Hello,

We supply transport units to builders of palletizing cells, who fit them into their own lines. They ask for a low mobile robot that drives under a full pallet on a stand, lifts it off and carries it away without a driver. We need 150 a year.

The pallet is the 1200 × 800 mm Euro pallet to EN 13698-1. With its load it weighs up to 1,000 kg and is 1.2 m high, and its centre of gravity can lie 100 mm off the middle. The stand holds it by its outer boards, underside 440 mm above the floor. The way in, lengthwise, is 1,050 mm wide and 400 mm high under the ledges; the middle 600 mm is free up to the pallet. The robot must raise the pallet at least 50 mm clear of the ledges, within 12 s.

It may be 1.6 m long and weigh 320 kg, and it has to turn round in a 1.8 m aisle. We need 1.2 m/s laden. The floors are dry, dusty concrete with steps and hollows up to 8 mm, and it must not lose its grip there. It works ten hours on a charge and has to recharge with nobody present.

People use the same aisles, so ISO 3691-4 applies, and the braking distance from full speed must stay under 1.2 m. A raised pallet must stay up if the power or the lift's drive fails. One person must be able to free a dead robot for towing. Routine service should come no more than twice a year.

You are a sheet-metal and welding shop. We know that you cannot machine a frame of this size once it is welded, and that you make no steel moulds.

Kind regards

---

**What the pallet and the stand fix**

The robot has 440 mm under the pallet. The fork openings are 100 mm high and lie 72.5 to 300 mm off the pallet's centre line. I estimate the robot at 287 kg, so I size for 1,287 kg laden, or 12.6 kN. A 1 m/s² stop needs 1,290 N. On dusty concrete I count on a friction of 0.4.

**1. Two beams that rise into the fork openings**

Between the ledges, a flat platform would touch only the middle bottom board, 145 mm wide, and a load 100 mm off to the side would tip off it. Two beams 154 mm wide, centred 205 mm off the middle, rise between the boards with 18 mm to spare on the outside. Their tops travel from 420 to 600 mm. They meet the pallet at 540 mm and lift it 60 mm.

**2. Drive wheels in the middle, to turn in the aisle**

A steered wheel at one end with a fixed axle 445 mm behind the centre would sweep about 2.4 m. Two driven wheels at mid-length turn the robot about its centre, and its rounded corners sweep 1.62 m. Four twin-wheel castors carry the ends.

**3. Grip on an uneven floor, without springs**

Six wheels on a rigid frame would leave a drive wheel hanging over a hollow. Springs fail too: laden braking needs 1,290 / 0.4 = 3.2 kN on the drive wheels, but the empty robot weighs only 2.8 kN, so such springs would lift it off its castors.

Instead, each side has a rocker with drive wheel and front castor, and a lever with the rear castor. A fork on the lever bears on a roller on the rocker, just behind the wheel's axis. The frame rests on the four pivots.
- Of the front pivot's load the drive wheel takes 170/445 = 0.38.
- Of the rear pivot's load it takes (140/405) × (485/445) = 0.38, or about 0.35 with the fork's 10° tilt counted.

So, with the castors' trail left out, the wheels keep 4.4 to 4.8 kN wherever the load stands. Castor trail shifts each share somewhat; I estimate 3.9 kN at worst while braking, still to be tested. Two degrees of swing allow 445 × sin 2° = 15.5 mm of height between a drive wheel and its front castor.

Rockers and levers are 20 mm aluminium 6061-T6 on 40 mm stub axles of 42CrMo4. The bushes run dry, since grease would collect dust.

**4. Wheel drive**

Each wheel has a 650 W servo, a 25:1 planetary gearbox and a spring brake.
- Torque: 2.1 × 25 × 0.92 = 48 N m, so both pull 960 N. Rolling at 2 % takes 250 N.
- Speed: 1.2 m/s needs 2,865 rpm, inside the rated 3,000. The top speed is 1.4 m/s.
- Brakes without power: 2 × 2.5 × 25 / (0.92 × 0.1) = 1,360 N.

The taper rollers in the gearbox output carry the wheel.

**5. A lift that locks itself**

Hydraulic cylinders can leak down, and ball screws run back when a belt breaks. Four Tr 28 × 5 screws have a lead angle of 3.6°, against a friction angle near 5.9° at a friction of 0.1. They lock themselves.

The price is efficiency, about 0.33 overall. A third servo of the same type drives them through a 10:1 gearbox and 24:30 belt pulleys.
- Available: 2π × 2.1 × 12.5 × 0.334 / 0.005 = 11.0 kN.
- Needed: 1,050 kg with the beams, 10.3 kN.
- Speed: 3,000 / 12.5 × 5 mm = 20 mm/s.

One motor and toothed belts keep both beams level. A tooth sensor on each rear pulley stops the lift if a belt breaks. With the load off centre and the robot braking, one front jack carries up to 6 kN on its pair of angular-contact bearings.

With a single nut on each screw, a stripped thread would drop that corner of the pallet. So a bronze safety nut sits on each carriage block, clamped by the lead nut's own four screws. Below the block there is no room for it, as the lowered lead nut clears its pulley by only 3 mm; the lead screws therefore stand 14 mm above the raised blocks. The safety nut's thread has 1.5 mm of play, all of it on the underside, and carries nothing until the lead nut gives way, even one worn by the 1.2 mm at which it is renewed. Then four turns, 1.7 mm thick at the root, bear 6,000 / (4 × π × 28 × 1.7) = 10 N/mm².

**6. Straight guides on a frame that is never machined**

Bearings and guide column must be parallel, and welding moves everything. So each jack has its own milled base with both bores cut in one setting. It stands on four studs with peelable shims, and slides 12 mm to tension its belt. The carriage towers go over their blocks with 0.5 mm of play. The beams screw into nut plates that float 2.5 mm, so a crooked tower pulls nothing into the guides.

**7. Frame, beams and covers**

- The frame is a 5 mm S355 floor plate with tenoned 6 mm ribs, 3 mm webs and bulkheads.
- The beams are 5 mm S235 channels. A 2 mm aluminium shroud hangs from each and keeps hands out of the lift; raised, it still reaches 8 mm into the deck, with a 3 mm gap around it.
- End covers and side panels are thermoformed ABS. Both ends use one form. The sides lean 12° and the ends 4°, which also releases them from it.

**8. People, power and leads**

Two safety scanners at opposite corners look out through a slot 110 to 152 mm above the floor. Each end has a stop button. A 51.2 V, 55 Ah battery holds 2,816 Wh. It charges through a 3 kW coil under the floor, because contacts would collect dust.

Leads cross a beam's lane only under a belt guard or beyond the shroud's ends, and a tyre only in a steel tray. Drive units and beams have slack loops.

**Making**

- Laser-cut, bent and welded: frame, towers, beams, bumpers and shrouds. Plates are tapped while loose. Tenons locate the frame.
- Laser-cut from plate, then bored: rockers and levers.
- Milled: jack bases and carriage blocks.
- Turned: axles, pivot hubs and wheel hubs.
- Thermoformed and routed: ABS covers. 150 robots a year need 300 end covers and 300 side panels, few enough for forms without steel.
- Bought: motors, gearboxes, castors, screws and nuts, belts, bearings, battery, scanners and drives.

**Assembly and service**

1. Weld and coat the frame. Fit coil, stub axles, the leads under the beams, and belt guards.
2. Set studs and shims, then jacks and lift motor. Tension the front jacks against the short belts, then the rear ones against the long belts.
3. Fit carriages with their safety nuts, lubricators and electrics.
4. Push on levers, then rockers with their drive units. Add castors and battery.
5. Fit bumpers, centre deck, scanners, end covers, side panels and side decks.
6. Plug in each beam's lead and screw the beam down.

Side decks and panels unscrew from above and open that side's electrics. The isolator is behind a hatch in the rear bumper.

**Check against the brief**

- Payload 1,000 kg: the lift has 7 % in hand by calculation, which a screw friction above about 0.11 would use up; beyond it only the motor's short peak, limited to 15 kN, is left. The strength of beams, towers, rockers and frame welds isn't shown and has to be worked out before release. The whole robot is to be tested with overload.
- Load 100 mm off centre: met for tipping. The frame tips over its front pivots only above 9.81 × (275 − 100) / 1,016 = 1.7 m/s², with the load's centre at half its height; stops are ramped at 1 m/s².
- Under the stand: met; 948 of 1,050 mm wide, deck at 308 of 400 mm, beams at 420 of 440 mm. The beams span 564 of the free 600 mm; steering within those 18 mm a side is to be tested.
- Clear of the ledges: met, 60 mm against 50 mm. Lift time: met, 180 / 20 = 9 s plus a short creep, against 12 s.
- Length: met, 1,408 of 1,600 mm. Mass: 287 kg estimated, or 295 kg with the larger battery, of 320 kg; to be weighed.
- Turning: met, 1.62 m in the 1.8 m aisle. Speed: met, 1.4 m/s against 1.2 m/s.
- Grip over 8 mm: the swing covers the height, but the grip is to be tested. With the load 100 mm off to one side, the lighter wheel may hold only 0.4 × 0.40 × 3,900 = 620 N, but the drives slow both wheels at the same rate, so each brakes its own share of the mass. The wheels run 427 mm off the middle and the laden robot's centre of gravity lies 100 × 1,000 / 1,287 = 78 mm off it, so the lighter wheel has to give 1,290 × (427 − 78) / 854 = 527 N: it holds by calculation. The frame still stands on four points, so a twisted floor can unload a castor, though not a drive wheel; how far the load then rocks has to be worked out. Climbing a sharp 8 mm step from standstill, laden: missed. Both front castors together need about 4.0 × √(50² − 42²) / 42 = 2.6 kN, against 1.9 kN of grip, and a drive wheel at the edge needs a friction of √(100² − 92²) / 92 = 0.43, so the robot has to roll over it with some speed. After a halt there the controller backs it off 0.4 m, with the scanners watching, and takes a run-up: (960 − 250) / 1,287 = 0.55 m/s² brings it to √(2 × 0.55 × 0.4) = 0.66 m/s. Farther back, wheels 445 mm ahead that are already over the step would drop off it again. Whether that is enough is to be tested; if not, castors and drive wheels must grow.
- Ten hours: 2,816 / 280 W = 10.1 h with a new battery. There is no reserve for ageing; to be tested. At 80 % of its capacity it lasts 8 h, a miss: the robot needs 2,800 / 0.8 = 3,500 Wh, so 70 Ah and some 8 kg more, provided that the assumed 280 W are borne out by measurement; the room has to be worked out.
- Charging unattended: provided, to be tested. The coil hangs 19 mm above the floor.
- Braking distance: 1.4² / 2 = 0.98 m, under 1.2 m; met by calculation. Spring brakes are not ramped, so after a power loss a part-laden robot can skid: there the need for grip is missed. They also pull evenly, so with the load off to one side the lighter wheel can slide: 1,360 / 2 = 680 N against 620 N. A buffer, still to be sized and given a place, must feed drives, brakes and safety controller so that this stop is ramped too.
- ISO 3691-4: to be assessed before release, with the scanners' fields, which must add the way run during the response time to the 0.98 m.
- Pallet stays up: met by calculation for power, motor, gearbox, belts and lead nuts. The screws lock down to a friction of about 0.06; greased and shaken on the move, they are to be tested. If a lead nut strips, its carriage sinks 1.5 mm at most before the safety nut catches it; the lead nuts' wear is gauged yearly. Nothing yet reports such a catch, and the safety nut's thin, ungreased thread would wear on unseen until that gauging, so the lift must stop on it. The limit switches could show the 1.5 mm against the motor's encoder, but the front blocks have none: this is still to be worked out.
- Freeing a dead robot: met; a key switch with its own battery opens the wheel brakes for 3 Ah / (2 × 0.5 A) = 3 h, and the floor has tow slots. The lift has no hand drive, so a fork-lift must take off a raised pallet, from an end and under its outer boards, since the beams fill the fork openings.
- Service: planned yearly, when the lubricators are changed; to be proven in use.

**Sliding wheels and an ageing battery**

The buffer against skidding, the larger battery and the report of a stripped lead nut are not yet in the model that follows, and all three hold up its release. The run-up must be tested before delivery.

design.py (build123d, millimetres) builds the pieces and their assembly, and ends with product, the parts list, where each made piece names the folder of its shop programs. Part 1 of 4:

FILE: design.py
"""Pallet-lifting mobile robot: two drive wheels and four castors on linked rockers, and two lift beams, drawn with the beams raised."""

import functools
from math import atan2, cos, degrees, hypot, radians, sin, sqrt, tan

from build123d import *


# Body. Both ends are alike, turned half round.
HALF_W, NOSE_Y = 468, 711
SEAM_Y, DECK_SEAM_X, GAP = 532, 400, 1.5
DECK_Z, SLOT_TOP, SLOT_LOW, SKIRT_Z = 308, 152, 110, 38
SIDE_LEAN, END_LEAN, END_SWEEP, CORNER_R, CROWN_R, EDGE_R = 12, 4, 3, 70, 330, 8
WALL, GLUE = 3, 0.1
RECESS_X, RECESS_Y, RECESS_LEAN, FLANK, CHEEK_WAY = 146, 678, 6, 48, (0.78, 0.4, -0.48)
KNEE_Z, PANEL_TILT, PANEL_UP = 243, 50, 35
PANEL_SIZE, PANEL_HOLES, PANEL_WINDOW, PANEL_T, BUTTON_PITCH = (248, 50), (230, 33), (204, 33), 2, 55
BUTTON_HOLE = 22.3  # panel devices after IEC 60947-5-1
STOP_AT, STOP_WAY, STOP_HOLE, STOP_DOME = (402, -634, 258), (0.52, -0.6, 0.61), 22.5, (84, 34)
LAMP_Z, LAMP_OVAL, LAMP_HOLES, LAMP_NOSE, LAMP_TILT = 200, (92, 44), 116, (86, 38, 20), 18  # the spot falls on the floor 0.6 m ahead
VENT_X, VENT_Z, VENT_SIZE, VENT_LEAN = 155, 202, (84, 11), 3
DISPLAY_AT, DISPLAY_SIZE = (-432, 182), (22, 10)
FLARE_X, FLARE_R, ARCH_R = 474, 120, 107
DECK_T, DECK_LIP, CENTRE_LIP, DECK_HOLE, DECK_HOLE_D = 2, 20, 45, (322, 377), 14
BAND_X, BAND_T, BAND_RECESS, SHELF_T = 470, 2, (152, 680), 1.5
LIGHT_Z, LIGHT_H, LIGHT_X, LIGHT_Y, DIFFUSER_T, STRIP_T = 80, 24, 315, 546, 3, 5
HATCH_SIZE, HATCH_OPENING, HATCH_HOLES, HATCH_Z = (254, 64), (200, 50), 226, 74
CLIP_W, CLIP_T, CLIP_FOOT, CLIP_HEAD, CLIP_END_X, CLIP_SIDE_Y = 40, 4, 33, 18, 260, (170, 305)
LINER_X, LINER_Y, LINER_TOP = 400, 605, 150  # black walls behind the scanner slot
TAB_H, TAB_T, TAB_HOLE, TAB_PITCH, TAB_Z = 46, 3, 34, 28, 262  # brackets bonded into end covers and centre deck
HANGER_W, HANGER_LOW, HANGER_Y = 40, 200, (165, 470)  # hangers bonded into the side panels

# Beams. They enter the pallet's fork openings, 72.5 to 300 off its centre line.
BEAM_X, BEAM_LOW, STROKE = 205, 420, 180
BEAM_W, BEAM_H, BEAM_T, BEAM_Y, NOSE_TIP, NOSE_T = 154, 40, 5, 547, (43, 603), 4
BEAM_HOLES, SHROUD_SCREWS = (50, 88), (100, 330)
SHROUD_W, SHROUD_Y, SHROUD_TIP, SHROUD_NOSE, SHROUD_H, SHROUD_T, SHROUD_GAP = 132, 575, 90, 38, 295, 2, 3
SENSOR_DROP = 46
SHROUD_LIP, LIP_END, SHROUD_RIB = 11, 520, (20, 20, 1.5)  # the lower edge's flange; the ribs' flanges, distance from both edges and sheet

# Frame and castors
FLOOR_Z, FLOOR_T, FRAME_T, RIB_T = 40, 5, 3, 6
WEB_X, WEB_TOP, WEB_LIP, BULK_Y, CHEEK_X, CHEEK_Y = 278, 284, 340, 527, 366, 128
FRONT_RIB_Y, REAR_RIB_Y, STRINGER_X, STRINGER_TOP = -217, 324, 120, 82
UNDER_SHROUD, TENON, WEB_TENONS, CROSS_TENONS, STRINGER_TENONS = 112, 30, (-300, 0, 300), (-80, 80), (-490, -280)
CASTOR_AT, CASTOR_H, CASTOR_R, CASTOR_W, CASTOR_TRAIL, CASTOR_PLATE, CASTOR_HOLES = (364, 445), 150, 50, 74, 45, (110, 135), (80, 105)
CASTOR_WELL, WELL_MOUTH, WELL_ARCH, SEAT_T = 214, 100, (130, 116), 10
TOW_AT, TOW_SLOT = (200, 668), (50, 20)  # for the hook of a tow strap
TIE_D, FLOOR_TIES, WEB_TIES, WEB_TIE_Z = 6.5, ((170, 205, 240), (-100, -20, 60, 140, 220)), (-180, -80, 80, 200), 114  # for push-in cable ties
TRAY_AT, TRAY_SIZE, TRAY_TIES = (402, 230), (64, 14, 1.5), (-100, -35, 35, 100)
# Cable windows, each lined with rubber edge trim: width, height, corner radius and places
WINDOWS = {
    "Web": (76, 52, 12, [(y, 76) for y in (-82, 82, 176)]),
    "Cheek": (56, 90, 14, [(320, 100), (326, 215)]),
    "Tray": (48, 38, 10, [(TRAY_AT[0], TRAY_AT[1] + 26)]),
    "Middle": (200, 110, 20, [(0, 185)]),
    "Corner": (40, 80, 12, [(-315, 215), (315, 215)]),
}
TRIM_LIP, TRIM_T = 5, 1.2

# Wheels.
WHEEL_R, WHEEL_X, WHEEL_W, HUB_D, HUB_PCD, HUB_BOLTS = 100, 458, 62, 150, 68, 12
# Wheel drive
WHEEL_RATIO, GEAR_X, GEAR_D, GEAR_PCD, FLANGE_D, FLANGE_OUT = 25, 392, 110, 90, 84, 55
CLAMP_AT, KEY_WAY = (12.5, -5, 9), 6
MOTOR_D, MOTOR_L, MOTOR_PCD, PILOT_D, BRAKE_L, ENCODER_L, MOTOR_SHAFT = 110, 50, 98, 70, 22, 14, 14
# Rockers and levers. On each side a rocker carries front castor and drive wheel, and a lever carries the rear castor and bears on the rocker, just behind the wheel.
# The frame rests on their four pivots, so the drive wheels keep their load wherever the pallet's weight stands and whichever end leads
PIVOT_Y, LEVER_Y, PIVOT_Z, AXLE_D, SWING, END_PLAY = -275, 305, 84, 40, 2, 0.2
ROCKER_T, ROCKER_R, ROCKER_BACK, ROCKER_NOSE, SEAT_STEP, SEAT_BOLTS = 20, 64, 144, (40, 52), 6, (-45, 0, 45)
PIVOT_BUSH, PIVOT_OD, PIVOT_PILOT, PIVOT_FLANGE, PIVOT_PCD = (44, 26, 53, 2), 54, 54, (78, 10), 67
AXLE_FIT, BUSH_ROOT = 0.04, 2  # ISO 3547 flanged bush: it runs on an f7 journal, and the hub's chamfer clears the radius under its flange
AXLE_SEAT, AXLE_TENON, AXLE_FLANGE, AXLE_PILOT, AXLE_PCD, AXLE_HOLLOW = (40, 70, 38, 15), 45, (78, 12), 8, 67, (25, 62)
LINK_AT, LINK_TILT, LUG_R, ROLLER, LEVER_NOSE, LEVER_BOSS = (40, 182), 10, 16, (30, 15), (29, 26), 40
FORK_T, FORK_SPACER, FORK_TINE, FORK_PLAY, FORK_TRAVEL, FORK_BOLTS, FORK_EDGE = 10, 3, 14, 0.3, 9, ((44, -14), (44, 14), (70, 0)), 12
PIN_Y, PIN_D, PIN_L, SLEEVE_D, ROCKER_STOP = 100, 12, 16, 24, (56, 88, 8)

# Lift: a self-locking Tr 28 x 5 lead screw under each group of beam screws, on 8M belts of 1728 and 640 mm
SCREW_Y, SCREW_D, LEAD, JOURNAL, SCREW_TOP, BEARING = (-288, 456), 28, 5, 17, 400, (40, 12)
SAFETY_NUT = (10, 14)  # its flange's thickness, and its depth in the carriage block
PAD_T, PAD_WINDOW, SHIM_T, BASE_BOLTS, BASE_EAR, BASE_WAIST, BASE_ENDS, BASE_T = 8, 64, 2, (50, (-36, 100)), 62, 46, (-60, 116), 16
SLIDE, OVERTRAVEL, PULL_OFF, PULL_DEPTH, STUD_L, WASHER_T = 12, 1.5, 52, 29, 35, 4
HOUSING_D, HOUSING_H, HOUSING_PCD, SHOULDER_D, CAP_T, BOSS_D, COLUMN_SEAT, HEAD_RECESS = 70, 28, 54, 33, 6, 60, 64, 6.5
COLUMN_D, COLUMN_OFF, COLUMN_BUSH, BUSH_L, BUFFER_D, BUFFER_T, STOP_T = 40, 80, 48, 30, 50, 8, 6
PULLEY_Z, PULLEY_W, BELT_W, BELT_T, BELT_PITCH, SCREW_TEETH, MOTOR_TEETH = 86, 15, 12, 2.2, 8, 30, 24
NUT_D, NUT_FLANGE, NUT_PCD, NUT_ROOM, BLOCK_LOW, BLOCK_W, BLOCK_H, BLOCK_ENDS, LEDGE, CHEEK_T = 38, (62, 12), 51, 40, 146, 76, 60, (-36, 114), 10, 4
CHEEK_BOLTS, CHEEK_BOLT_Z, HEAD_SIZE, HEAD_TENONS, TOWER_TENON, BRACE_Y, BRACE_TENONS = (-26, 42, 104), 36, (100, 112, 8), (-34, 34), 20, 36, (120, 215)
NUT_PLATE, NUT_TAB, FLOAT, BLOCK_PLAY, BLOCK_LEAD, BRACE_LOW = (104, 8), 24, 2.5, 0.5, 2, 100
GREASE_WAY, LUBRICATOR_AT, LUBRICATOR_SIZE, PIPE_THREAD = 3, (0, -68, 10), (52, 62), (13.16, 1.337, 9)  # G 1/4 after ISO 228
LIFT_RATIO, LIFT_MOTOR_Y, STAND_TOP, STAND_SIZE, STAND_FEET, REDUCER_L, REDUCER_PCD, REDUCER_PILOT = 10, -341.5, 126, (96, 116, 4), (60, 148), 84, 70, 50
POST_Y, POST_SIZE, POST_HOLES, LIMIT_LEAD, LIMIT_GAP, TOOTH_GAP = 314, (36, 358, 4), (20, 28), 3, 2, 1
GUARD_Y, GUARD_W, GUARD_T, GUARD_NOTCH, PILLAR_H, PILLARS_AT = (-160, 312), 136, 2, (46, 66), 65, (56, (-132, 221))

# Electrics
BATTERY_SIZE, BATTERY_Y, HANDLE_Y, STRAP_X, STRAP_FOOT, STRAP_SIZE = (230, 380, 235), 55, 120, 85, 14, (30, 2)
COIL_Y, COIL_SIZE, COIL_HOLES, COIL_EAR = -345, (230, 230, 16), (206, 206), 7.5
SCANNER_AT, SCANNER_TOP, SCANNER_PCD, SCANNER_BOLTS = (-400, -615), 198, 56, [(-388, 222), (-352, 222)]
CONSOLE_W, CONSOLE_T, CONSOLE_BOLTS = 244, 2, [(-60, 266), (60, 266)]
BOARD_T, STANDOFF_H, RAIL_L, RAIL_AT, EARTH_AT, EAR_T, PLUG_H = 1.6, 12, 210, (-243, 222), (0, 570), 3.5, 12
# Each housed unit: outline and depth, its fixing holes, its plugs (x, y, diameter) and its cooling fins.
CASES = {
    "Servo drive": ((90, 150, 45), (70, 132), {"supply": (-22, 44, 16), "motor": (22, 44, 16), "bus in": (-22, 12, 12), "encoder": (22, 12, 12), "bus out": (-22, -16, 12), "upper": (22, -16, 10), "lower": (22, -44, 10)}, 6),
    "Converter": ((160, 100, 38), (140, 86), {"in": (-55, 0, 14), "out": (20, 0, 14), "brakes": (55, 0, 14)}, 5),
    "Computer": ((180, 140, 55), (160, 126), {"supply": (-66, 30, 12), "board": (-30, 30, 12), "safety": (6, 30, 14), "battery": (36, 30, 12), "router": (66, 30, 14)}, 7),
    "Router": ((110, 90, 26), (0, 76), {"supply": (-36, 14, 10), "computer": (-36, -14, 14), "front": (0, 14, 14), "rear": (36, 14, 14), "front socket": (0, -14, 14), "rear socket": (36, -14, 14)}, 0),
    "Rectifier": ((220, 78, 140), (206, 50), {"coil": (-10, 0, 20), "plus": (-76, -16, 16), "minus": (-76, 16, 16), "bus": (60, 0, 12)}, 9),
    "Charge contactor": ((96, 56, 66), (82, 0), {"in": (-20, 10, 16), "out": (20, 10, 16), "coil": (0, -17, 8)}, 0),
    "Main fuse": ((110, 40, 36), (96, 0), {"in": (-22, 0, 16), "out": (22, 0, 16)}, 0),
    "Supply block": ((230, 64, 40), (216, 0), {"minus": (-80, -16, 16), "drive minus": (-48, -16, 16), "charge minus": (-16, -16, 16), "socket minus": (-16, 16, 16), "converter": (-80, 16, 14),
                                               "plus": (16, 16, 16), "drive plus": (80, -16, 16), "charge plus": (16, -16, 16), "socket plus": (80, 16, 16)}, 0),
    "Contactor": ((96, 56, 66), (82, 0), {"in": (20, 10, 16), "out": (-20, 10, 16), "coil": (16, -17, 8), "tap": (-16, -17, 8)}, 0),
    "Precharge relay": ((90, 40, 36), (76, 0), {"out": (-20, 0, 8), "in": (0, 0, 8), "coil": (20, 0, 8)}, 0),
    "Distribution block": ((220, 40, 40), (206, 0), {"plus": (-80, 0, 16), "minus": (-48, 0, 16), "right": (-16, 0, 16), "left": (16, 0, 16), "lift": (48, 0, 16), "chopper": (80, 0, 16)}, 0),
    "Brake chopper": ((150, 90, 45), (130, 76), {"in": (-40, 16, 16)}, 6),
    "Speaker": ((96, 66, 34), (82, 0), {"in": (-26, 24, 8)}, 0),
    "Isolator": ((90, 44, 62), (78, 0), {f"{pole} {end}": (x, z, 16) for pole, x in (("battery", -22), ("charge", 0), ("socket", 22)) for end, z in (("in", 16), ("out", 46))}, 0),
    "Service socket": ((68, 44, 52), (56, 0), {"minus": (11, 38, 16), "plus": (-11, 38, 16), "pilot": (11, 14, 8), "bus": (-11, 14, 8)}, 0),
    "Release switch": ((64, 44, 52), (50, 0), {"in": (-8, 14, 10), "out": (8, 34, 10)}, 0),
    "Release pack": ((98, 44, 40), (84, 0), {"out": (0, 14, 10)}, 0),
}
# These face the hatch, and have their plugs (x, height, diameter) on their backs.
BEHIND_HATCH, HATCH_ROW = {"Isolator": 0, "Service socket": 80, "Release switch": -79, "Release pack": -164}, 634
# Where they stand: on the floor plate (x, y), or on the left or right web (y, z).
ON_FLOOR = {"Rectifier": [(0, -480)], "Charge contactor": [(0, -176)], "Main fuse": [(-62, 356)], "Supply block": [(0, 486)], "Contactor": [(60, 414), (-60, 414)], "Precharge relay": [(62, 356)],
            "Speaker": [(110, -630)], **{name: [(x, HATCH_ROW)] for name, x in BEHIND_HATCH.items()}}
ON_WEB = {"Servo drive": (-1, [(-183, 200), (179, 200), (-283, 200)]), "Converter": (-1, [(431, 220)]), "Distribution block": (-1, [(0, 250)]), "Brake chopper": (-1, [(-431, 226)]),
          "Computer": (1, [(224, 195)]), "Router": (1, [(431, 215)])}
# The maker's boards: side, place on the web, outline, and the plugs on them.
BOARDS = {
    "Brake board": (-1, (276, 220), (96, 100), {"supply": (-26, 40), "safety": (14, 40), "release": (-33, -40), "left": (-11, -40), "right": (11, -40), "lift": (33, -40)}),
    "Signal board": (1, (-431, 220), (160, 100), {"supply": (-56, 38), "computer": (-28, 38), "speaker": (56, 38), "left beam": (-68, 0), "right beam": (68, 0),
                                                  "light 1": (-58, -38), "light 2": (-35, -38), "light 3": (-12, -38), "light 4": (12, -38), "front lamp": (35, -38), "rear lamp": (58, -38)}),
}
BOARD_EDGE, BOARD_HOLE, BOARD_PROPS = 5, 3.2, {"Brake board": (86, 0), "Signal board": (0, 44)}
SAFETY_INPUTS = ("front stop", "front scanner", "computer", "rear scanner", "rear stop", "right wheel", "supply", "drives", "brakes", "left wheel", "left belt", "right belt", "contactor 1", "contactor 2", "precharge", "upper", "lower", "cord")
SAFETY_PLUGS = dict(zip(SAFETY_INPUTS, ((x, y, 12) for y in (32, 0, -32) for x in range(-55, 56, 22))))
TERMINAL_PLUGS = dict(zip(("safety", "in", "computer", "router", "board"), ((x, y, 10) for x, y in ((-14, 32), (14, 32), (-14, 0), (14, 0), (14, -32)))))
BATTERY_PLUGS = {"plus": (-45, 1, 18), "minus": (0, 1, 18), "cord": (24, 1, 10), "rear button": (45, 1, 10), "front button": (-45, -1, 10), "permit": (-15, -1, 10), "charger": (15, -1, 12), "bus": (45, -1, 12)}
BATTERY_PLUG_Z, COIL_PLUG, SCANNER_PLUGS, LAMP_DEEP, DEVICE_DEEP, STOP_DEEP = 190, (88, -70, 0), {"supply": (14, 46, -20), "data": (36, 46, -20)}, 24, 36, 44
SAFETY_SIZE, TERMINAL_SIZE, JUNCTION_SIZE, JUNCTION_Y, LIMIT_TAIL, SENSOR_TAIL, CONE_D = (130, 66), (50, 50), (28, 60, 20), 210, 30, 20, 56
SOCKET_Z, SOCKET_SIZE, SOCKET_HOLES, SOCKET_PLUGS, LEAD_SAG = 357, (34, 26, 34), 20, {"beam": (9, 25), "out": (-8, 9)}, 52
# Cables: diameter and sheath; their bend radius in diameters; the slack loops over the drive units and under the beams
WIRES = {"plus": (8, "#b3261e plastic"), "minus": (8, "black rubber"), "charge": (14, "black rubber"), "link": (9, "black rubber"), "motor": (9, "#e07818 plastic"), "24 V": (6, "grey plastic"),
         "encoder": (6, "#2f8a3c plastic"), "data": (5, "#2f6fb0 plastic"), "safety": (5, "#e8c21a plastic"), "control": (5, "grey plastic"), "signal": (4, "black rubber")}
BEND, LOOP_RISE, LOOPS, HEAD_LOOP = 3.5, 12, {"power": (336, -78), "brake": (311, -78), "encoder": (300, 76)}, (356, -44, 2)

# Standard fasteners: pitch; head diameter, height and key.
PITCH = {3: 0.5, 4: 0.7, 5: 0.8, 6: 1, 8: 1.25, 10: 1.5}
CLEAR = {3: 3.4, 4: 4.5, 5: 5.5, 6: 6.6, 8: 9, 10: 11}
HEADS = {
    "ISO4762": {4: (7, 4, 3), 5: (8.5, 5, 4), 6: (10, 6, 5), 8: (13, 8, 6), 10: (16, 10, 8)},
    "ISO7380": {3: (5.7, 1.65, 2), 4: (7.6, 2.2, 2.5), 5: (9.5, 2.75, 3), 6: (10.5, 3.3, 4), 8: (14, 4.4, 5), 10: (17.5, 5.5, 6)},
    "ISO10642": {4: (8.96, 2.48, 2.5), 5: (11.2, 3.1, 3), 6: (13.44, 3.72, 4), 10: (22.4, 6.2, 6)},
}
CLINCH = {4: (7.9, 2, 5.4), 5: (8.7, 2, 6.4), 6: (11, 4, 8.7)}
STANDOFF_D = 4.2
# Every screw of wheels, rockers, castors and lift goes in with medium-strength thread locker.
SCREWS = {
    "Castor screw": ("ISO4762", 10, 16), "Coil screw": ("ISO4762", 4, 12), "Seat screw": ("ISO10642", 10, 30), "Pivot screw": ("ISO4762", 6, 30),
    "Flange screw": ("ISO4762", 6, 25), "Axle screw": ("ISO7380", 10, 20), "Fork screw": ("ISO4762", 10, 30), "Roller screw": ("ISO4762", 10, 35), "Guard screw": ("ISO7380", 5, 8),
    "Gearbox screw": ("ISO4762", 6, 25), "Motor screw": ("ISO4762", 5, 60), "Hub screw": ("ISO10642", 6, 20), "Read head screw": ("ISO4762", 4, 20),
    "Housing screw": ("ISO10642", 5, 16), "Socket screw": ("ISO4762", 4, 8), "Column screw": ("ISO7380", 10, 20), "Nut screw": ("ISO4762", 6, 80),
    "Cheek screw": ("ISO4762", 8, 16), "Beam screw": ("ISO10642", 6, 20), "Shroud screw": ("ISO10642", 4, 10), "Foot screw": ("ISO7380", 5, 8),
    "Reducer screw": ("ISO7380", 6, 16), "Pulley screw": ("ISO4762", 6, 16), "Tension screw": ("ISO4762", 8, 55), "Rear tension screw": ("ISO4762", 8, 40),
    "Bracket screw": ("ISO7380", 5, 8), "Cover screw": ("ISO7380", 5, 8), "Strap screw": ("ISO7380", 5, 8), "Clip screw": ("ISO7380", 5, 10),
    "Scanner screw": ("ISO4762", 5, 10), "Unit screw": ("ISO4762", 4, 8), "Web screw": ("ISO4762", 4, 10), "Sheet screw": ("ISO7380", 4, 8),
    "Shelf screw": ("ISO7380", 4, 6), "Hatch screw": ("ISO7380", 6, 10), "Hanger screw": ("ISO7380", 6, 10), "Deck screw": ("ISO4762", 6, 16),
    "Board screw": ("ISO7380", 3, 6), "Panel screw": ("ISO7380", 4, 10), "Clamp screw": ("ISO4762", 4, 16),
}

S355, S235, DC01, SHEET_ALU, ALU = "structural steel S355", "mild steel S235", "steel DC01", "aluminium 5052-H32", "aluminium 6061-T6"
C45, SHAFT_STEEL, ALLOY_STEEL, WEAR_STEEL = "steel C45", "hardened shaft steel", "alloy steel 42CrMo4", "wear steel 450 HB"

ACROSS = (-1, 1)
UP, DOWN = (0, 0, 1), (0, 0, -1)
BASE, TOP = (Align.CENTER, Align.CENTER, Align.MIN), (Align.CENTER, Align.CENTER, Align.MAX)
FLIP = Rot(180, 0, 0)


def lean(angle):
    return tan(radians(angle))


def slope(point, normal, inset=0.0):
    way = Vector(normal).normalized()
    return Plane(origin=Vector(point) - way * inset, z_dir=way)


def frame_at(origin, x_dir, z_dir):
    return Plane(origin=origin, x_dir=x_dir, z_dir=z_dir).location


def ring(count, pcd, start=0):
    return [(pcd / 2 * cos(radians(start + 360 * k / count)), pcd / 2 * sin(radians(start + 360 * k / count))) for k in range(count)]


def corners(w, h):
    """The corners of a hole pattern; two holes if one size is nil."""
    return list(dict.fromkeys((sx * w / 2 + 0.0, sy * h / 2 + 0.0) for sx in ACROSS for sy in ACROSS))


def spot(place, point=(0, 0, 0)):
    return (place * Pos(*point)).position


def heading(place, way=UP):
    return spot(place, way) - place.position


def shifted(path, by):
    """The path moved to its left."""
    ways = [(Vector(b) - Vector(a)).normalized() for a, b in zip(path, path[1:])]
    lefts = [Vector(-w.Y, w.X) for w in ways]
    pairs = zip([lefts[0], *lefts], [*lefts, lefts[-1]])
    return [tuple(Vector(p) + (a + b) * (by / (1 + a.dot(b))))[:2] for p, (a, b) in zip(path, pairs)]


def mirrored(half):
    """A path from its right half."""
    return [(-x, y) for x, y in reversed(half)] + list(half)


# Sizes that follow from those above.
WHEEL_IN, ROCKER_X, AXLE_END = WHEEL_X - WHEEL_W, GEAR_X - ROCKER_T, GEAR_X + END_PLAY
WEB_OUT, BULK_OUT, BAND_TOP = WEB_X + FRAME_T, BULK_Y + FRAME_T, SLOT_LOW - SHELF_T
SEAT_FACE = WEB_OUT + AXLE_SEAT[3]
PAD_TOP, STRIP_INSET = FLOOR_Z + PAD_T, BAND_T + DIFFUSER_T + 2 * GLUE
BASE_Z = PAD_TOP + SHIM_T
HOUSING_TOP, PULL_Z = BASE_Z + HOUSING_H, BASE_Z + BASE_T / 2
BEARING_Z = HOUSING_TOP - 2 * BEARING[1]
BELT_Z = [PULLEY_Z + (k + 0.5) * PULLEY_W for k in range(3)]
STRAP_HALF, STRAP_HOLES = BATTERY_SIZE[1] / 2 + 0.3, BATTERY_SIZE[1] + 2 * STRAP_FOOT
STRAP_END = STRAP_HOLES / 2 + 10
BEAM_TOP, BLOCK_Z = BEAM_LOW + STROKE, BLOCK_LOW + STROKE
COLUMN_TOP, HEAD_Z = BLOCK_Z + BLOCK_H + BUFFER_T, BEAM_TOP - BEAM_T - HEAD_SIZE[2]
KNEE_Y = RECESS_Y - (KNEE_Z - SLOT_TOP) * lean(RECESS_LEAN)
PANEL = Plane(frame_at((0, -KNEE_Y, KNEE_Z), (1, 0, 0), (0, -sin(radians(PANEL_TILT)), cos(radians(PANEL_TILT)))) * Pos(0, PANEL_UP))
SIDE = Plane(origin=(HALF_W, 0, SLOT_TOP), x_dir=(0, 1, 0), z_dir=(1, 0, lean(SIDE_LEAN)))
SIDE_DEPTH = -SIDE.to_local_coords(Vector(DECK_SEAM_X + GAP / 2, 0, DECK_Z)).Z
ARCH_AT = tuple(SIDE.to_local_coords(Vector(FLARE_X, 0, WHEEL_R + 2)))[:2]
CONSOLE_KNEE, LAMP_WAY = PANEL.from_local_coords((0, 6 - PANEL_UP, -WALL)), Vector(0, -cos(radians(LAMP_TILT)), -sin(radians(LAMP_TILT)))
LAMP_AXIS = Axis((0, (LAMP_Z - SLOT_TOP) * lean(RECESS_LEAN) - RECESS_Y, LAMP_Z), LAMP_WAY)
LAMP_SEAT = Plane(origin=slope(CONSOLE_KNEE, LAMP_WAY, CONSOLE_T).intersect(LAMP_AXIS), x_dir=(1, 0, 0), z_dir=LAMP_WAY)
SCREW_OD, MOTOR_OD = (teeth * BELT_PITCH / 3.1416 - 1.37 for teeth in (SCREW_TEETH, MOTOR_TEETH))  # HTD 8M after ISO 13050


def band_path(inset=0.0):
    """The plan of an end bumper, from its left seam to its right one."""
    nose = NOSE_Y + BAND_X - HALF_W
    run = (nose - BAND_RECESS[1] - BAND_RECESS[0] * lean(END_SWEEP)) / (lean(FLANK) + lean(END_SWEEP))
    half = [(BAND_RECESS[0], -BAND_RECESS[1]), (BAND_RECESS[0] + run, -BAND_RECESS[1] - run * lean(FLANK)), (BAND_X, -nose + BAND_X * lean(END_SWEEP)), (BAND_X, -SEAM_Y - GAP / 2)]
    return shifted(mirrored(half), inset)


def on_nose(x, inset):
    """The point of the bumper's swept front at x."""
    (x0, y0), (x1, y1) = band_path(inset)[5:7]
    return x, y0 + (abs(x) - x0) * (y1 - y0) / (x1 - x0)


def shroud_path(out=0.0):
    """The plan of a shroud's right half, from the front seam to the rear one."""
    half = [(0, -SHROUD_Y), (SHROUD_TIP / 2, -SHROUD_Y), (SHROUD_W / 2, SHROUD_NOSE - SHROUD_Y)]
    return shifted(half + [(x, -y) for x, y in reversed(half)], -out)


def wall_at(side, y, z):
    return frame_at((side * WEB_OUT, y, z), (0, side, 0), (side, 0, 0))


def side_x(z, inset):
    """The leaning side of the body at height z, set in by so much."""
    return HALF_W - (z - SLOT_TOP) * lean(SIDE_LEAN) - inset / cos(radians(SIDE_LEAN))


def tab_at(side, end):
    """A bracket between an end cover's leaning wall and the outer face of a bulkhead."""
    wall = slope((side * side_x(TAB_Z, 0), end * BULK_OUT, TAB_Z), (side, 0, lean(SIDE_LEAN)), WALL + GLUE)
    return frame_at(wall.origin, -wall.z_dir, (-wall.z_dir).cross(Vector(0, end, 0)))


# Places of the repeated groups: front before rear, left before right.
ENDS = [Rot(0, 0, 0), Rot(0, 0, 180)]
SIDES = ENDS[::-1]
AXLES = [s * frame_at((GEAR_X, 0, WHEEL_R), (0, 1, 0), (1, 0, 0)) for s in SIDES]
PIVOTS, PINS = ([frame_at((s * ROCKER_X, y, PIVOT_Z), (0, 1, 0), (s, 0, 0)) for y in places for s in ACROSS] for places in ((PIVOT_Y, LEVER_Y), (PIN_Y,)))
AXLE_SEATS = [frame_at((s * (WEB_OUT + SEAT_FACE) / 2, y, PIVOT_Z), (0, -e, 0), (-e, 0, 0)) for y, e in zip((PIVOT_Y, LEVER_Y), ACROSS) for s in ACROSS]
LEVERS = [frame_at((x, LEVER_Y, PIVOT_Z), (0, 1, 0), (1, 0, 0)) for x in (-ROCKER_X, GEAR_X)]
LINKS = [frame_at((s * ROCKER_X, *LINK_AT), (0, 1, -lean(LINK_TILT)), (-s, 0, 0)) for s in ACROSS]
CASTORS = [Pos(s * CASTOR_AT[0], e * CASTOR_AT[1]) for e in ACROSS for s in ACROSS]
JACKS = [Pos(s * BEAM_X, y) * Rot(0, 0, 180) for y in SCREW_Y for s in ACROSS]
COLUMNS = [jack * Pos(0, COLUMN_OFF) for jack in JACKS]
BEAMS = [Pos(s * BEAM_X, 0, BEAM_TOP) for s in ACROSS]
STAND = Pos(0, LIFT_MOTOR_Y, STAND_TOP)
MOTORS = [*(axle * Pos(0, 0, -ROCKER_T) for axle in AXLES), STAND * Pos(0, 0, REDUCER_L) * Rot(0, 180, 0)]
POSTS = [Pos(s * BEAM_X, POST_Y, FLOOR_Z) * Rot(0, 0, 180) for s in ACROSS]
LIMITS = [frame_at((s * BEAM_X, POST_Y, z), (1, 0, 0), (0, 1, 0)) for s in ACROSS for z in (BLOCK_LOW + LIMIT_LEAD, BLOCK_Z + BLOCK_H - LIMIT_LEAD)]
TOOTH_SENSORS = [frame_at((s * BEAM_X, BULK_Y, BELT_Z[0]), (1, 0, 0), (0, -1, 0)) for s in ACROSS]
SOCKETS = [frame_at((s * BEAM_X, POST_Y - POST_SIZE[2], SOCKET_Z), (1, 0, 0), (0, -1, 0)) for s in ACROSS]
GUARDS = [Pos(s * BEAM_X, 0, FLOOR_Z + PILLAR_H) for s in ACROSS]
STRAPS = [Pos(s * STRAP_X, BATTERY_Y, FLOOR_Z) for s in ACROSS]
CLIPS = [end * Pos(*on_nose(s * CLIP_END_X, BAND_T), FLOOR_Z) * Rot(0, 0, s * END_SWEEP) for end in ENDS for s in ACROSS]
CLIPS += [side * Pos(BAND_X - BAND_T, e * y, FLOOR_Z) * Rot(0, 0, 90) for side in SIDES for e in ACROSS for y in CLIP_SIDE_Y]
HANGERS = [side * Pos(0, e * y) for side in SIDES for e in ACROSS for y in HANGER_Y]
COVER_TABS = [tab_at(s, e) for e in ACROSS for s in ACROSS]
DECK_TABS = [end * frame_at((0, -BULK_Y, DECK_Z - DECK_T - GLUE), DOWN, (1, 0, 0)) for end in ENDS]
SCANNERS = [end * Pos(*SCANNER_AT, SCANNER_TOP) * Rot(0, 0, -45) for end in ENDS]
PANELS = [end * PANEL.location for end in ENDS]
STOPS = [end * slope(STOP_AT, STOP_WAY).location for end in ENDS]
LAMPS = [end * LAMP_SEAT.location for end in ENDS]
EYES = [beam * end * frame_at((0, -SHROUD_Y, -SENSOR_DROP), (1, 0, 0), (0, -1, 0)) for beam in BEAMS for end in ENDS]
LIGHTS = [end * Pos(0, 0, LIGHT_Z) * Rot(0, turn, 0) for end in ENDS for turn in (180, 0)]
UNITS = {name: [Pos(x, y, FLOOR_Z) for x, y in spots] for name, spots in ON_FLOOR.items()} | {name: [wall_at(side, *p) for p in spots] for name, (side, spots) in ON_WEB.items()}
RAIL = wall_at(1, *RAIL_AT)
HATCH = frame_at((0, BAND_RECESS[1], HATCH_Z), (-1, 0, 0), (0, 1, 0))
DECK_SPOTS = [side * Pos(DECK_HOLE[0], e * DECK_HOLE[1], WEB_TOP) for side in SIDES for e in ACROSS]
BUTTON_X = [(k - 1.5) * BUTTON_PITCH for k in range(4)]
TAB_HOLES = [(TAB_HOLE, 0, s * TAB_PITCH / 2) for s in ACROSS]
JACK_BOLTS = [(s * BASE_BOLTS[0], y) for y in BASE_BOLTS[1] for s in ACROSS]
AXLE_BOLTS = ring(8, AXLE_PCD, 22.5)
STUDS = [Pos(-s * inward, 0) * jack * Pos(*p) for jack, s, inward in zip(JACKS, ACROSS * 2, (SLIDE / 2, SLIDE / 2, 0, 0)) for p in JACK_BOLTS]
PILLAR_SPOTS = [(s * PILLARS_AT[0], y) for y in PILLARS_AT[1] for s in ACROSS]
POST_BOLTS = [(s * POST_HOLES[0] / 2, POST_HOLES[1]) for s in ACROSS]


def board_at(name):
    return wall_at(BOARDS[name][0], *BOARDS[name][1])


def board_holes(name):
    return corners(*(size - 2 * BOARD_EDGE for size in BOARDS[name][2])) + corners(*BOARD_PROPS[name])


def unit_bolts(names):
    return [at * Pos(*p) for name in names for at in UNITS[name] for p in corners(*CASES[name][1])]


# Sketches and features that many pieces share.
def rounded_line(path, radii):
    """A run of straights with a radius in each corner."""
    points, last = [Vector(p) for p in path], Vector(path[0])
    with BuildLine() as line:
        for before, corner, after, radius in zip(points, points[1:], points[2:], radii):
            come, go = (corner - before).normalized(), (after - corner).normalized()
            back = radius * lean(come.get_angle(go) / 2)
            Line(last, corner - come * back)
            last = corner + go * back
            if radius:
                TangentArc(corner - come * back, last, tangent=come)
        Line(last, points[-1])
    return line.edges()


def folded(path, t, radii=None):
    """The section of a bent sheet that lies to the left of the path; radii are the inner ones."""
    other = shifted(path, t)
    radii = radii or [t] * (len(path) - 2)
    lefts = [(Vector(b) - Vector(a)).cross(Vector(c) - Vector(b)).Z > 0 for a, b, c in zip(path, path[1:], path[2:])]
    with BuildSketch() as section:
        with BuildLine():
            add(rounded_line(path, [r + t * left for r, left in zip(radii, lefts)]))
            add(rounded_line(other, [r + t * (not left) for r, left in zip(radii, lefts)]))
            Line(path[0], other[0])
            Line(path[-1], other[-1])
        make_face()
    return section.sketch


def outline(path, radii=0):
    """A closed outline with rounded corners."""
    radii = radii if isinstance(radii, list) else [radii] * len(path)
    start = (Vector(path[-1]) + Vector(path[0])) / 2
    with BuildSketch() as sketch:
        with BuildLine():
            add(rounded_line([start, *path, start], radii))
        make_face()
    return sketch.sketch


def profile(*points):
    """Half the section of a round piece, from (diameter, z) points."""
    with BuildSketch(Plane.XZ) as sketch:
        Polygon(*[(d / 2, z) for d, z in points], align=None)
    return sketch.sketch


def sleeve(bore_d, outer_d, z0, z1, edge=0.0):
    """The section of a ring, its edges broken."""
    if not edge:
        return profile((bore_d, z0), (outer_d, z0), (outer_d, z1), (bore_d, z1))
    wide, slim = bore_d + 2 * edge, outer_d - 2 * edge
    return profile((bore_d, z0 + edge), (wide, z0), (slim, z0), (outer_d, z0 + edge), (outer_d, z1 - edge), (slim, z1), (wide, z1), (bore_d, z1 - edge))


def level(points, z):
    return [(p[0], p[1], z) for p in map(tuple, points)]


def bore(spots, d, depth, way=DOWN):
    with Locations(*[Plane(origin=p, z_dir=way) for p in spots]):
        Cylinder(d / 2, depth, align=BASE, mode=Mode.SUBTRACT)


def tap(spots, d, depth, way=DOWN):
    """A blind thread, drilled three pitches deeper."""
    bore(spots, d, depth, way)
    bore(spots, d - PITCH[d], depth + 3 * PITCH[d], way)


def sink(spots, d, depth, way=DOWN):
    """A through hole for an ISO 10642 screw."""
    head = HEADS["ISO10642"][d][0]
    bore(spots, CLEAR[d], depth, way)
    with Locations(*[Plane(origin=p, z_dir=way) for p in spots]):
        Cone(head / 2, CLEAR[d] / 2, (head - CLEAR[d]) / 2, align=BASE, mode=Mode.SUBTRACT)


def pierce(spots, d):
    """Holes in the sketch at hand."""
    with Locations(*[tuple(p)[:2] for p in spots]):
        Circle(d / 2, mode=Mode.SUBTRACT)


def window(spots, w, h, r=8):
    with Locations(*[tuple(p)[:2] for p in spots]):
        RectangleRounded(w, h, r, mode=Mode.SUBTRACT) if r else Rectangle(w, h, mode=Mode.SUBTRACT)


def cable_windows(name):
    w, h, r, spots = WINDOWS[name]
    window(spots, w, h, r)


def plug(at, d, way=UP):
    """A keyed socket with its plug in it."""
    with Locations(Plane(origin=at, z_dir=way)):
        Cylinder(d / 2 + 1.5, 4, align=BASE)
        Cylinder(d / 2, PLUG_H, align=BASE)


# Covers.
def block_under(*planes):
    with BuildPart() as block:
        Box(3000, 3000, 1500)
        for plane in planes:
            split(bisect_by=plane, keep=Keep.BOTTOM)
    return block.part


def creases(solid, low, back):
    """The sharp edges of a cover's body, but for its rims."""
    found = []
    for edge in solid.edges():
        mid = edge @ 0.5
        if mid.Z > low + 0.01 and mid.Y < back - 0.01:
            one, other = [f.normal_at(mid) for f in solid.faces() if any(edge.is_same(e) for e in f.edges())]
            if one.get_angle(other) > 3:
                found.append(edge)
    return found


def flank_face(side, inset):
    return slope((side * RECESS_X, -RECESS_Y, SLOT_TOP), (side * sin(radians(FLANK)), cos(radians(FLANK)), -lean(1)), -inset)


def recess_body(inset):
    """The recess for lamp and control panel."""
    back_wall = slope((0, -RECESS_Y, SLOT_TOP), (0, 1, -lean(RECESS_LEAN)), -inset)
    desk = slope(PANEL.origin, -PANEL.z_dir, -inset)
    flanks = [flank_face(s, inset) for s in ACROSS]
    cheeks = [slope(back_wall.intersect(desk).intersect(flank), (s * CHEEK_WAY[0], *CHEEK_WAY[1:])) for s, flank in zip(ACROSS, flanks)]
    with BuildPart() as recess:
        add(block_under(back_wall, *flanks))
        add(block_under(desk, *cheeks))
    return recess.part


@functools.cache
def cover_body(inset, past):
    """The end cover as a solid, running past its two trim lines; inset by the wall it is the forming tool."""
    low, back, crown = SLOT_TOP - past, past - SEAM_Y, CROWN_R - inset
    brow = (-SEAM_Y - 0.6 * crown, DECK_Z - CROWN_R + 0.8 * crown)
    with BuildPart() as body:
        with BuildSketch(Plane.YZ):
            with BuildLine():
                Polyline((-SEAM_Y, DECK_Z - inset), (back, DECK_Z - inset), (back, low), (brow[0], low), brow)
                RadiusArc(brow, (-SEAM_Y, DECK_Z - inset), crown)
            make_face()
        extrude(amount=HALF_W + 50, both=True)
        for s in ACROSS:
            split(bisect_by=slope((s * HALF_W, 0, SLOT_TOP), (s, 0, lean(SIDE_LEAN)), inset), keep=Keep.BOTTOM)
            split(bisect_by=slope((0, -NOSE_Y, SLOT_TOP), (s * lean(END_SWEEP), -1, lean(END_LEAN)), inset), keep=Keep.BOTTOM)
        fillet([e for e in body.edges() if abs(e.center().X) > 400 and e.center().Y < -650 and e.bounding_box().size.Z > 80], CORNER_R - inset)
        split(bisect_by=slope(STOP_AT, STOP_WAY, inset), keep=Keep.BOTTOM)
        fillet(creases(body.part, low, back), EDGE_R - inset)
        add(recess_body(inset), mode=Mode.SUBTRACT)
        fillet([e for e in creases(body.part, low, back) if abs(e.center().X) < 200], 2 + WALL - inset)
    return body.part


def shroud_openings():
    """The deck's openings, in plan."""
    half = shroud_path(SHROUD_GAP)[1:-1]
    with BuildSketch() as openings:
        with Locations(*[(s * BEAM_X, 0) for s in ACROSS]):
            add(outline(half + [(-x, -y) for x, y in half], 5))
    return openings.sketch


def face_openings():
    """Lamp, flank slots and scanner display, seen from the end."""
    with BuildSketch() as openings:
        with Locations((0, LAMP_Z)):
            SlotOverall(*LAMP_OVAL)
        for s in ACROSS:
            with Locations((s * VENT_X, VENT_Z)):
                SlotOverall(*VENT_SIZE, rotation=90 + s * VENT_LEAN)
        with Locations(DISPLAY_AT):
            RectangleRounded(*DISPLAY_SIZE, 3.5)
    return openings.sketch


def panel_opening():
    """The opening behind the control panel, in plan."""
    with BuildSketch(Plane(origin=PANEL.from_local_coords((0, 0, -WALL / 2)))) as opening:
        RectangleRounded(PANEL_WINDOW[0], (PANEL_WINDOW[1] + 4) * cos(radians(PANEL_TILT)), 5)
    return opening.sketch


def make_end_cover():
    with BuildPart() as cover:
        add(cover_body(0, 20))
        add(cover_body(WALL, 25), mode=Mode.SUBTRACT)
        split(bisect_by=slope((0, -SEAM_Y - GAP / 2, 0), (0, 1, 0)), keep=Keep.BOTTOM)
        split(bisect_by=Plane.XY.offset(SLOT_TOP))
        extrude(Plane.XY.offset(DECK_Z - 20) * shroud_openings(), 30, mode=Mode.SUBTRACT)
        extrude(Plane.XZ.offset(SEAM_Y + 100) * face_openings(), 100, mode=Mode.SUBTRACT)
        extrude(panel_opening(), 20, both=True, mode=Mode.SUBTRACT)
        bore([PANEL.from_local_coords((*p, 1)) for p in corners(*PANEL_HOLES)], CLEAR[4], WALL + 2, -PANEL.z_dir)
        bore([slope(STOP_AT, STOP_WAY, -1).origin], STOP_HOLE, WALL + 2, -Vector(STOP_WAY))
    return cover.part


@functools.cache
def side_body(inset, past):
    """The side panel as a solid, lying face up, with the flare over the wheel."""
    high = (DECK_Z - SLOT_TOP) / cos(radians(SIDE_LEAN))
    axle = SIDE.location.inverse() * frame_at((FLARE_X - inset, 0, WHEEL_R), (0, 1, 0), (1, 0, 0))
    crest = FLARE_R - inset * lean(22.5)
    with BuildPart() as flare:
        Cone(crest + 50, crest, 50, align=TOP)
        fillet(flare.edges().sort_by(Axis.Z)[-1], EDGE_R - inset)
    with BuildPart() as body:
        with Locations((0, -past, -inset)):
            Box(2 * (SEAM_Y + past), 2 * high, SIDE_DEPTH + past - inset, align=(Align.CENTER, Align.MIN, Align.MAX))
        split(bisect_by=slope((0, high, 0), (0, 1, lean(SIDE_LEAN)), inset), keep=Keep.BOTTOM)
        fillet(body.faces().sort_by(Axis.Z)[-1].edges().sort_by(Axis.Y)[-1], EDGE_R - inset)
        add(axle * Rot(0, 0, -90) * flare.part & block_under(slope((0, -past, 0), (0, -1, 0)), slope((0, 0, -inset - 1), DOWN)))
        fillet([e for e in body.edges() if abs(e.center().Z + inset) < 0.01 and abs(e.center().X) < 200 and 0 < e.center().Y < high - 30], 4 + inset)
    return body.part


def make_side_panel():
    with BuildPart() as panel:
        add(side_body(0, 5))
        add(side_body(WALL, 8), mode=Mode.SUBTRACT)
        with Locations((0, 0, -SIDE_DEPTH)):
            Box(2 * SEAM_Y - GAP, 400, 100, align=(Align.CENTER, Align.MIN, Align.MIN), mode=Mode.INTERSECT)
        bore([(*ARCH_AT, 40)], 2 * ARCH_R, 80)
    return panel.part


def vent_at(side):
    """On the inner face of a flank, behind its slot."""
    face = flank_face(side, WALL + GLUE)
    centre = face.intersect(Axis((side * VENT_X, 0, VENT_Z), (0, 1, 0)))
    along = face.intersect(Axis((side * (VENT_X - lean(VENT_LEAN)), 0, VENT_Z + 1), (0, 1, 0))) - centre
    return frame_at(centre, along, face.z_dir)


def make_flank_window():
    with BuildPart() as pane:
        with BuildSketch():
            RectangleRounded(VENT_SIZE[0] + 4, 2 * VENT_SIZE[1], 6)
        extrude(amount=2)
    return pane.part


def make_cover_bracket():
    with BuildPart() as bracket:
        extrude(folded([(0, 24), (0, 0), (TAB_HOLE + 10, 0)], TAB_T), TAB_H / 2, both=True)
        bore(TAB_HOLES, CLINCH[5][2], TAB_T, (0, 1, 0))
    return bracket.part


def make_panel_hanger():
    top, inset = WEB_TOP + TAB_T, WALL + GLUE
    with BuildPart() as hanger:
        with BuildSketch(Plane.XZ):
            add(folded([(side_x(HANGER_LOW, inset), HANGER_LOW), (side_x(top, inset), top), (DECK_HOLE[0] - 14, top)], TAB_T))
        extrude(amount=HANGER_W / 2, both=True)
        with BuildSketch(Plane.XY.offset(WEB_TOP)):
            with Locations((DECK_HOLE[0], 0)):
                SlotOverall(11, CLEAR[6])  # the slot sets the seam against the deck
        extrude(amount=TAB_T, mode=Mode.SUBTRACT)
    return hanger.part


def make_centre_deck():
    half = BEAM_X - SHROUD_W / 2 - SHROUD_GAP
    with BuildPart() as deck:
        with BuildSketch(Plane.XZ):
            add(folded([(half, -CENTRE_LIP), (half, 0), (-half, 0), (-half, -CENTRE_LIP)], DECK_T))
        extrude(amount=SEAM_Y - GAP / 2, both=True)
    return deck.part


def make_side_deck():
    inner, outer = BEAM_X + SHROUD_W / 2 + SHROUD_GAP, DECK_SEAM_X - GAP / 2
    with BuildPart() as deck:
        with BuildSketch(Plane.XZ):
            add(folded([(outer, -DECK_LIP), (outer, 0), (inner, 0), (inner, -DECK_LIP)], DECK_T))
        extrude(amount=SEAM_Y - GAP / 2, both=True)
        bore([(DECK_HOLE[0], e * DECK_HOLE[1], 0) for e in ACROSS], DECK_HOLE_D, DECK_T)
    return deck.part


def make_deck_boss():
    # Bonded under each hole of the deck
    high = DECK_Z - DECK_T - GLUE - WEB_TOP
    with BuildPart() as boss:
        revolve(profile((CLEAR[6], 0), (29, 0), (30, 0.5), (30, high - 0.5), (29, high), (DECK_HOLE_D, high), (DECK_HOLE_D, 8), (CLEAR[6], 8)))
    return boss.part


# Bumpers, lights and the black shelves of the scanner slot.
def corner_path(inset, beyond):
    """Round a bumper's right corner, beyond the ends of its light."""
    corner = band_path(inset)[6]
    return [on_nose(LIGHT_X - beyond, inset), corner, (corner[0], beyond - LIGHT_Y)]

def make_end_bumper(hatch=False):
    bend = CORNER_R - BAND_T
    with BuildPart() as light:
        with BuildSketch(Plane.XY.offset(LIGHT_Z)):
            add(folded(corner_path(-2, 0), BAND_T + 4, [bend - 2]))
        extrude(amount=LIGHT_H / 2, both=True)
        fillet([e for e in light.edges() if abs(e.length - BAND_T - 4) < 0.01 and (e.center().X < LIGHT_X + 1 or e.center().Y > -LIGHT_Y - 1)], 5)
        mirror(about=Plane.YZ)
    with BuildPart() as band:
        with BuildSketch(Plane.XY.offset(SKIRT_Z)):
            add(folded(band_path(), BAND_T, [bend, *[2 * BAND_T] * 4, bend]))
        extrude(amount=BAND_TOP - SKIRT_Z)
        add(light.part, mode=Mode.SUBTRACT)
        if hatch:
            with BuildSketch(Plane.XZ.offset(BAND_RECESS[1])):
                with Locations((0, HATCH_Z)):
                    RectangleRounded(*HATCH_OPENING, 6)
                    with Locations(*corners(HATCH_HOLES, 0)):
                        Circle(CLINCH[6][2] / 2)
            extrude(amount=-BAND_T, mode=Mode.SUBTRACT)
    return band.part


def make_front_bumper():
    return make_end_bumper()


def make_rear_bumper():
    return make_end_bumper(hatch=True)


def make_hatch():
    with BuildPart() as hatch:
        with BuildSketch():
            RectangleRounded(*HATCH_SIZE, 3)
            pierce(corners(HATCH_HOLES, 0), CLEAR[6])
        extrude(amount=BAND_T)
    return hatch.part


def make_side_bumper():
    with BuildPart() as band:
        with BuildSketch():
            RectangleRounded(SEAM_Y - GAP / 2 - ARCH_R, BAND_TOP - SKIRT_Z, 2)
        extrude(amount=BAND_T)
    return band.part


def make_bumper_clip():
    high = BAND_TOP - FLOOR_Z
    with BuildPart() as clip:
        with BuildSketch(Plane.YZ):
            add(folded([(CLIP_HEAD + 8, high), (0, high), (0, 0), (CLIP_FOOT + 10, 0)], CLIP_T))
        extrude(amount=CLIP_W / 2, both=True)
        bore([(0, CLIP_FOOT, CLIP_T)], CLEAR[5], CLIP_T)
        bore([(0, CLIP_HEAD, high)], 4, CLIP_T)
    return clip.part


def make_end_shelf():
    edge, wing, wall = band_path(), 335, 320
    inner = [(wing, edge[-1][1]), (wing, -LINER_Y - 8), (-wing, -LINER_Y - 8), (-wing, edge[-1][1])]
    with BuildPart() as shelf:
        with BuildSketch(Plane.XY.offset(BAND_TOP)):
            add(outline(edge + inner, [0, CORNER_R, 4, 4, 4, 4, CORNER_R, 0, 4, 4, 4, 4]))
            pierce([spot(at, (0, CLIP_HEAD, 0)) for at in CLIPS[:2]], CLEAR[4])
        extrude(amount=SHELF_T)
        with BuildSketch(Plane.YZ):
            add(folded([(-LINER_Y - 10, BAND_TOP), (-LINER_Y, BAND_TOP), (-LINER_Y, LINER_TOP)], SHELF_T))
        extrude(amount=wall, both=True)
    return shelf.part


def make_side_shelf(end=1):
    near, far, well, past = ARCH_R + 4, SEAM_Y - GAP / 2, CASTOR_AT[1] - CASTOR_WELL / 2 - 6, BAND_X - 20
    plan = [(BAND_X, ARCH_R), (BAND_X, far), (past, far), (past, well), (LINER_X + 8, well), (LINER_X + 8, ARCH_R)]
    with BuildPart() as shelf:
        with BuildSketch(Plane.XY.offset(BAND_TOP)):
            add(outline([(x, end * y) for x, y in plan], [2, 0, 2, 4, 2, 2]))
            pierce([(BAND_X - BAND_T - CLIP_HEAD, end * y) for y in CLIP_SIDE_Y], CLEAR[4])
        extrude(amount=SHELF_T)
        with BuildSketch(Plane.XZ.offset(-end * (near + well - 4) / 2)):
            add(folded([(LINER_X, LINER_TOP), (LINER_X, BAND_TOP), (LINER_X + 10, BAND_TOP)], SHELF_T))
        extrude(amount=(well - 4 - near) / 2, both=True)
    return shelf.part


def make_mirrored_shelf():
    return make_side_shelf(-1)


def make_diffuser():
    with BuildPart() as diffuser:
        extrude(folded(corner_path(BAND_T + GLUE, 10), DIFFUSER_T, [CORNER_R - BAND_T - GLUE - DIFFUSER_T]), LIGHT_H / 2 + 7, both=True)
    return diffuser.part


def make_led_strip():
    with BuildPart() as strip:
        extrude(folded(corner_path(STRIP_INSET, 0), STRIP_T, [CORNER_R - STRIP_INSET - STRIP_T]), 8, both=True)
    return strip.part


# Controls and lamps of each end.
def make_control_panel():
    with BuildPart() as panel:
        with BuildSketch():
            RectangleRounded(*PANEL_SIZE, 3)
            pierce(corners(*PANEL_HOLES), CLEAR[4])
            pierce([(x, 0) for x in BUTTON_X], BUTTON_HOLE)
        extrude(amount=PANEL_T)
    return panel.part


def make_console():
    # It carries lamp, panel and the middle of the end cover
    brow, knee, foot = (tuple(p)[1:] for p in (PANEL.from_local_coords((0, 62 - PANEL_UP, -WALL)), CONSOLE_KNEE, LAMP_SEAT.from_local_coords((0, -30, CONSOLE_T))))
    with BuildPart() as console:
        with BuildSketch(Plane.YZ):
            add(folded([(-BULK_OUT, brow[1] - 36), (-BULK_OUT, brow[1]), brow, knee, foot], CONSOLE_T))
        extrude(amount=CONSOLE_W / 2, both=True)
        with BuildSketch(PANEL):
            RectangleRounded(*PANEL_WINDOW, 5)
        extrude(amount=-10, mode=Mode.SUBTRACT)
        bore([PANEL.from_local_coords((*p, 0)) for p in corners(*PANEL_HOLES)], CLINCH[4][2], 10, -PANEL.z_dir)
        with BuildSketch(LAMP_SEAT):
            SlotOverall(LAMP_NOSE[0] + 2, LAMP_NOSE[1] + 2)
            with Locations(*corners(LAMP_HOLES, 0)):
                Circle(CLEAR[4] / 2)
        extrude(amount=CONSOLE_T, mode=Mode.SUBTRACT)
        with BuildSketch(Plane.XY.offset(brow[1])):
            with Locations((0, -BULK_OUT)):
                RectangleRounded(64, 100, 8)
        extrude(amount=-40, mode=Mode.SUBTRACT)
        bore([(x, -BULK_OUT, z) for x, z in CONSOLE_BOLTS], CLEAR[5], CONSOLE_T, (0, -1, 0))
    return console.part


def make_spot_lamp():
    with BuildPart() as lamp:
        with BuildSketch():
            SlotOverall(LAMP_HOLES + 16, 50)
        extrude(amount=-10)
        with BuildSketch():
            SlotOverall(LAMP_OVAL[0] + 8, 48)
        extrude(amount=-LAMP_DEEP)
        with BuildSketch():
            SlotOverall(*LAMP_NOSE[:2])
        extrude(amount=LAMP_NOSE[2])
        bore(level(corners(40, 0), LAMP_NOSE[2]), 34, 4)
        bore(level(corners(LAMP_HOLES, 0), 0), 4, 10)
        plug((0, 0, -LAMP_DEEP), 10, DOWN)
    return lamp.part


def make_lamp_lens():
    with BuildPart() as lens:
        Cylinder(17, 7, align=BASE)
        fillet(lens.edges().sort_by(Axis.Z)[-1], 3)
    return lens.part


def make_panel_device(bezel_d, bezel_h, crown):
    with BuildPart() as device:
        Cylinder(bezel_d / 2, bezel_h, align=BASE)
        fillet(device.edges().sort_by(Axis.Z)[-1], crown)
        Cylinder(11, 18, align=TOP)
        Cylinder(10, DEVICE_DEEP, align=TOP)
    return device.part


def make_data_socket():
    with BuildPart() as socket:
        add(make_panel_device(30, 9, 2))
        with Locations((0, 12, 0)):
            Box(24, 8, 11, align=BASE)
        bore([(0, 0, 9)], 20, 1.5)
    return socket.part


def make_key_switch():
    with BuildPart() as switch:
        add(make_panel_device(28, 8, 2))
        with BuildSketch(Plane.YZ):
            with Locations((0, 22)):
                Circle(11)
            with Locations((0, 10)):
                Rectangle(8, 8)
            pierce([(0, 27)], 5)
        extrude(amount=1.1, both=True)
    return switch.part


def make_power_button():
    with BuildPart() as button:
        add(make_panel_device(25, 2.5, 1))
        Cylinder(8, 4, align=BASE)
    return button.part


def make_reset_button():
    return make_panel_device(30, 9, 5)


def make_stop_switch():
    with BuildPart() as switch:
        revolve(profile((0, -STOP_DEEP), (20, -STOP_DEEP), (20, -18), (22, -18), (22, 0), (STOP_DOME[0] + 12, 0), (STOP_DOME[0] + 12, 3), (STOP_DOME[0] + 6, 5), (STOP_DOME[0] + 1, 5), (STOP_DOME[0] + 1, 1.5), (16, 1.5), (16, 10), (0, 10)))
    return switch.part


def make_stop_button():
    d, high = STOP_DOME
    with BuildPart() as button:
        with BuildSketch(Plane.XZ):
            with BuildLine():
                Polyline((0, high), (0, 10), (8, 10), (8, 5.5), (d / 2, 5.5), (d / 2, 8))
                TangentArc((0, high), (d / 2, 8), tangent=(1, 0))
            make_face()
        revolve()
    return button.part


def make_scanner():
    """A safety laser scanner, hung head down."""
    with BuildPart() as scanner:
        with BuildSketch():
            add(outline([(-50, -50), (50, -50), (50, 46), (-50, 46)], [46, 46, 8, 8]))
        extrude(amount=-46)
        revolve(profile((0, -46), (88, -46), (88, -52), (84, -52), (68, -78), (68, -82), (0, -82)))
        bore(level(ring(3, SCANNER_PCD, 45), 0), 5, 9)
        for at in SCANNER_PLUGS.values():
            plug(at, 12, (0, 1, 0))
    return scanner.part


def make_scanner_bracket():
    # On the bulkhead, under the end cover
    # The shims that level the scanner on its three screws are left off
    (x0, z), (x1, _) = SCANNER_BOLTS
    x, y = SCANNER_AT
    with BuildPart() as bracket:
        with BuildSketch(Plane.YZ.offset(x0 - 12)):
            add(folded([(-BULK_OUT - 20, SCANNER_TOP), (-BULK_OUT, SCANNER_TOP), (-BULK_OUT, z + 10)], FRAME_T))
        extrude(amount=x1 - x0 + 24)
        with BuildSketch(Plane.XY.offset(SCANNER_TOP)):
            add(outline([(x0 - 12, -BULK_OUT - 16), (x - 28, y + 36), (x - 28, y - 36), (x + 30, y - 36), (x1 + 12, y + 10), (x1 + 12, -BULK_OUT - 16)], [0, 10, 20, 10, 10, 0]))
            pierce([spot(SCANNERS[0], (*p, 0)) for p in ring(3, SCANNER_PCD, 45)], CLEAR[5])
        extrude(amount=FRAME_T)
        bore([(x, -BULK_OUT, z) for x, z in SCANNER_BOLTS], CLEAR[5], FRAME_T, (0, -1, 0))
    return bracket.part


# Beams and shrouds, built from the middle of the beam's top.
BEAM_BOLTS = [(x, centre + y) for centre in SCREW_Y for x, y in corners(*BEAM_HOLES)]
NOSE_PATH = [(-BEAM_W / 2, -BEAM_Y - 2.1), (-NOSE_TIP[0], -NOSE_TIP[1]), (NOSE_TIP[0], -NOSE_TIP[1]), (BEAM_W / 2, -BEAM_Y - 2.1)]


def make_beam():
    with BuildPart() as beam:
        with BuildSketch(Plane.XZ):
            add(folded([(BEAM_W / 2, -BEAM_H), (BEAM_W / 2, 0), (-BEAM_W / 2, 0), (-BEAM_W / 2, -BEAM_H)], BEAM_T))
        extrude(amount=BEAM_Y, both=True)
        sink(level(BEAM_BOLTS, 0), 6, BEAM_T)
        sink(level(corners(*SHROUD_SCREWS), 0), 4, BEAM_T)
    return beam.part


def make_beam_nose():
    with BuildPart() as nose:
        extrude(folded(NOSE_PATH, NOSE_T), -BEAM_H)
    return nose.part


def make_beam_window():
    plan = shifted(NOSE_PATH, NOSE_T + GLUE)
    plan = [(x, min(y, -BEAM_Y - GLUE)) for x, y in plan]
    with BuildPart() as pane:
        with BuildSketch(Plane.XY.offset(-BEAM_T)):
            add(outline(plan, [1, NOSE_T, NOSE_T, 1]))
        extrude(amount=4)
    return pane.part
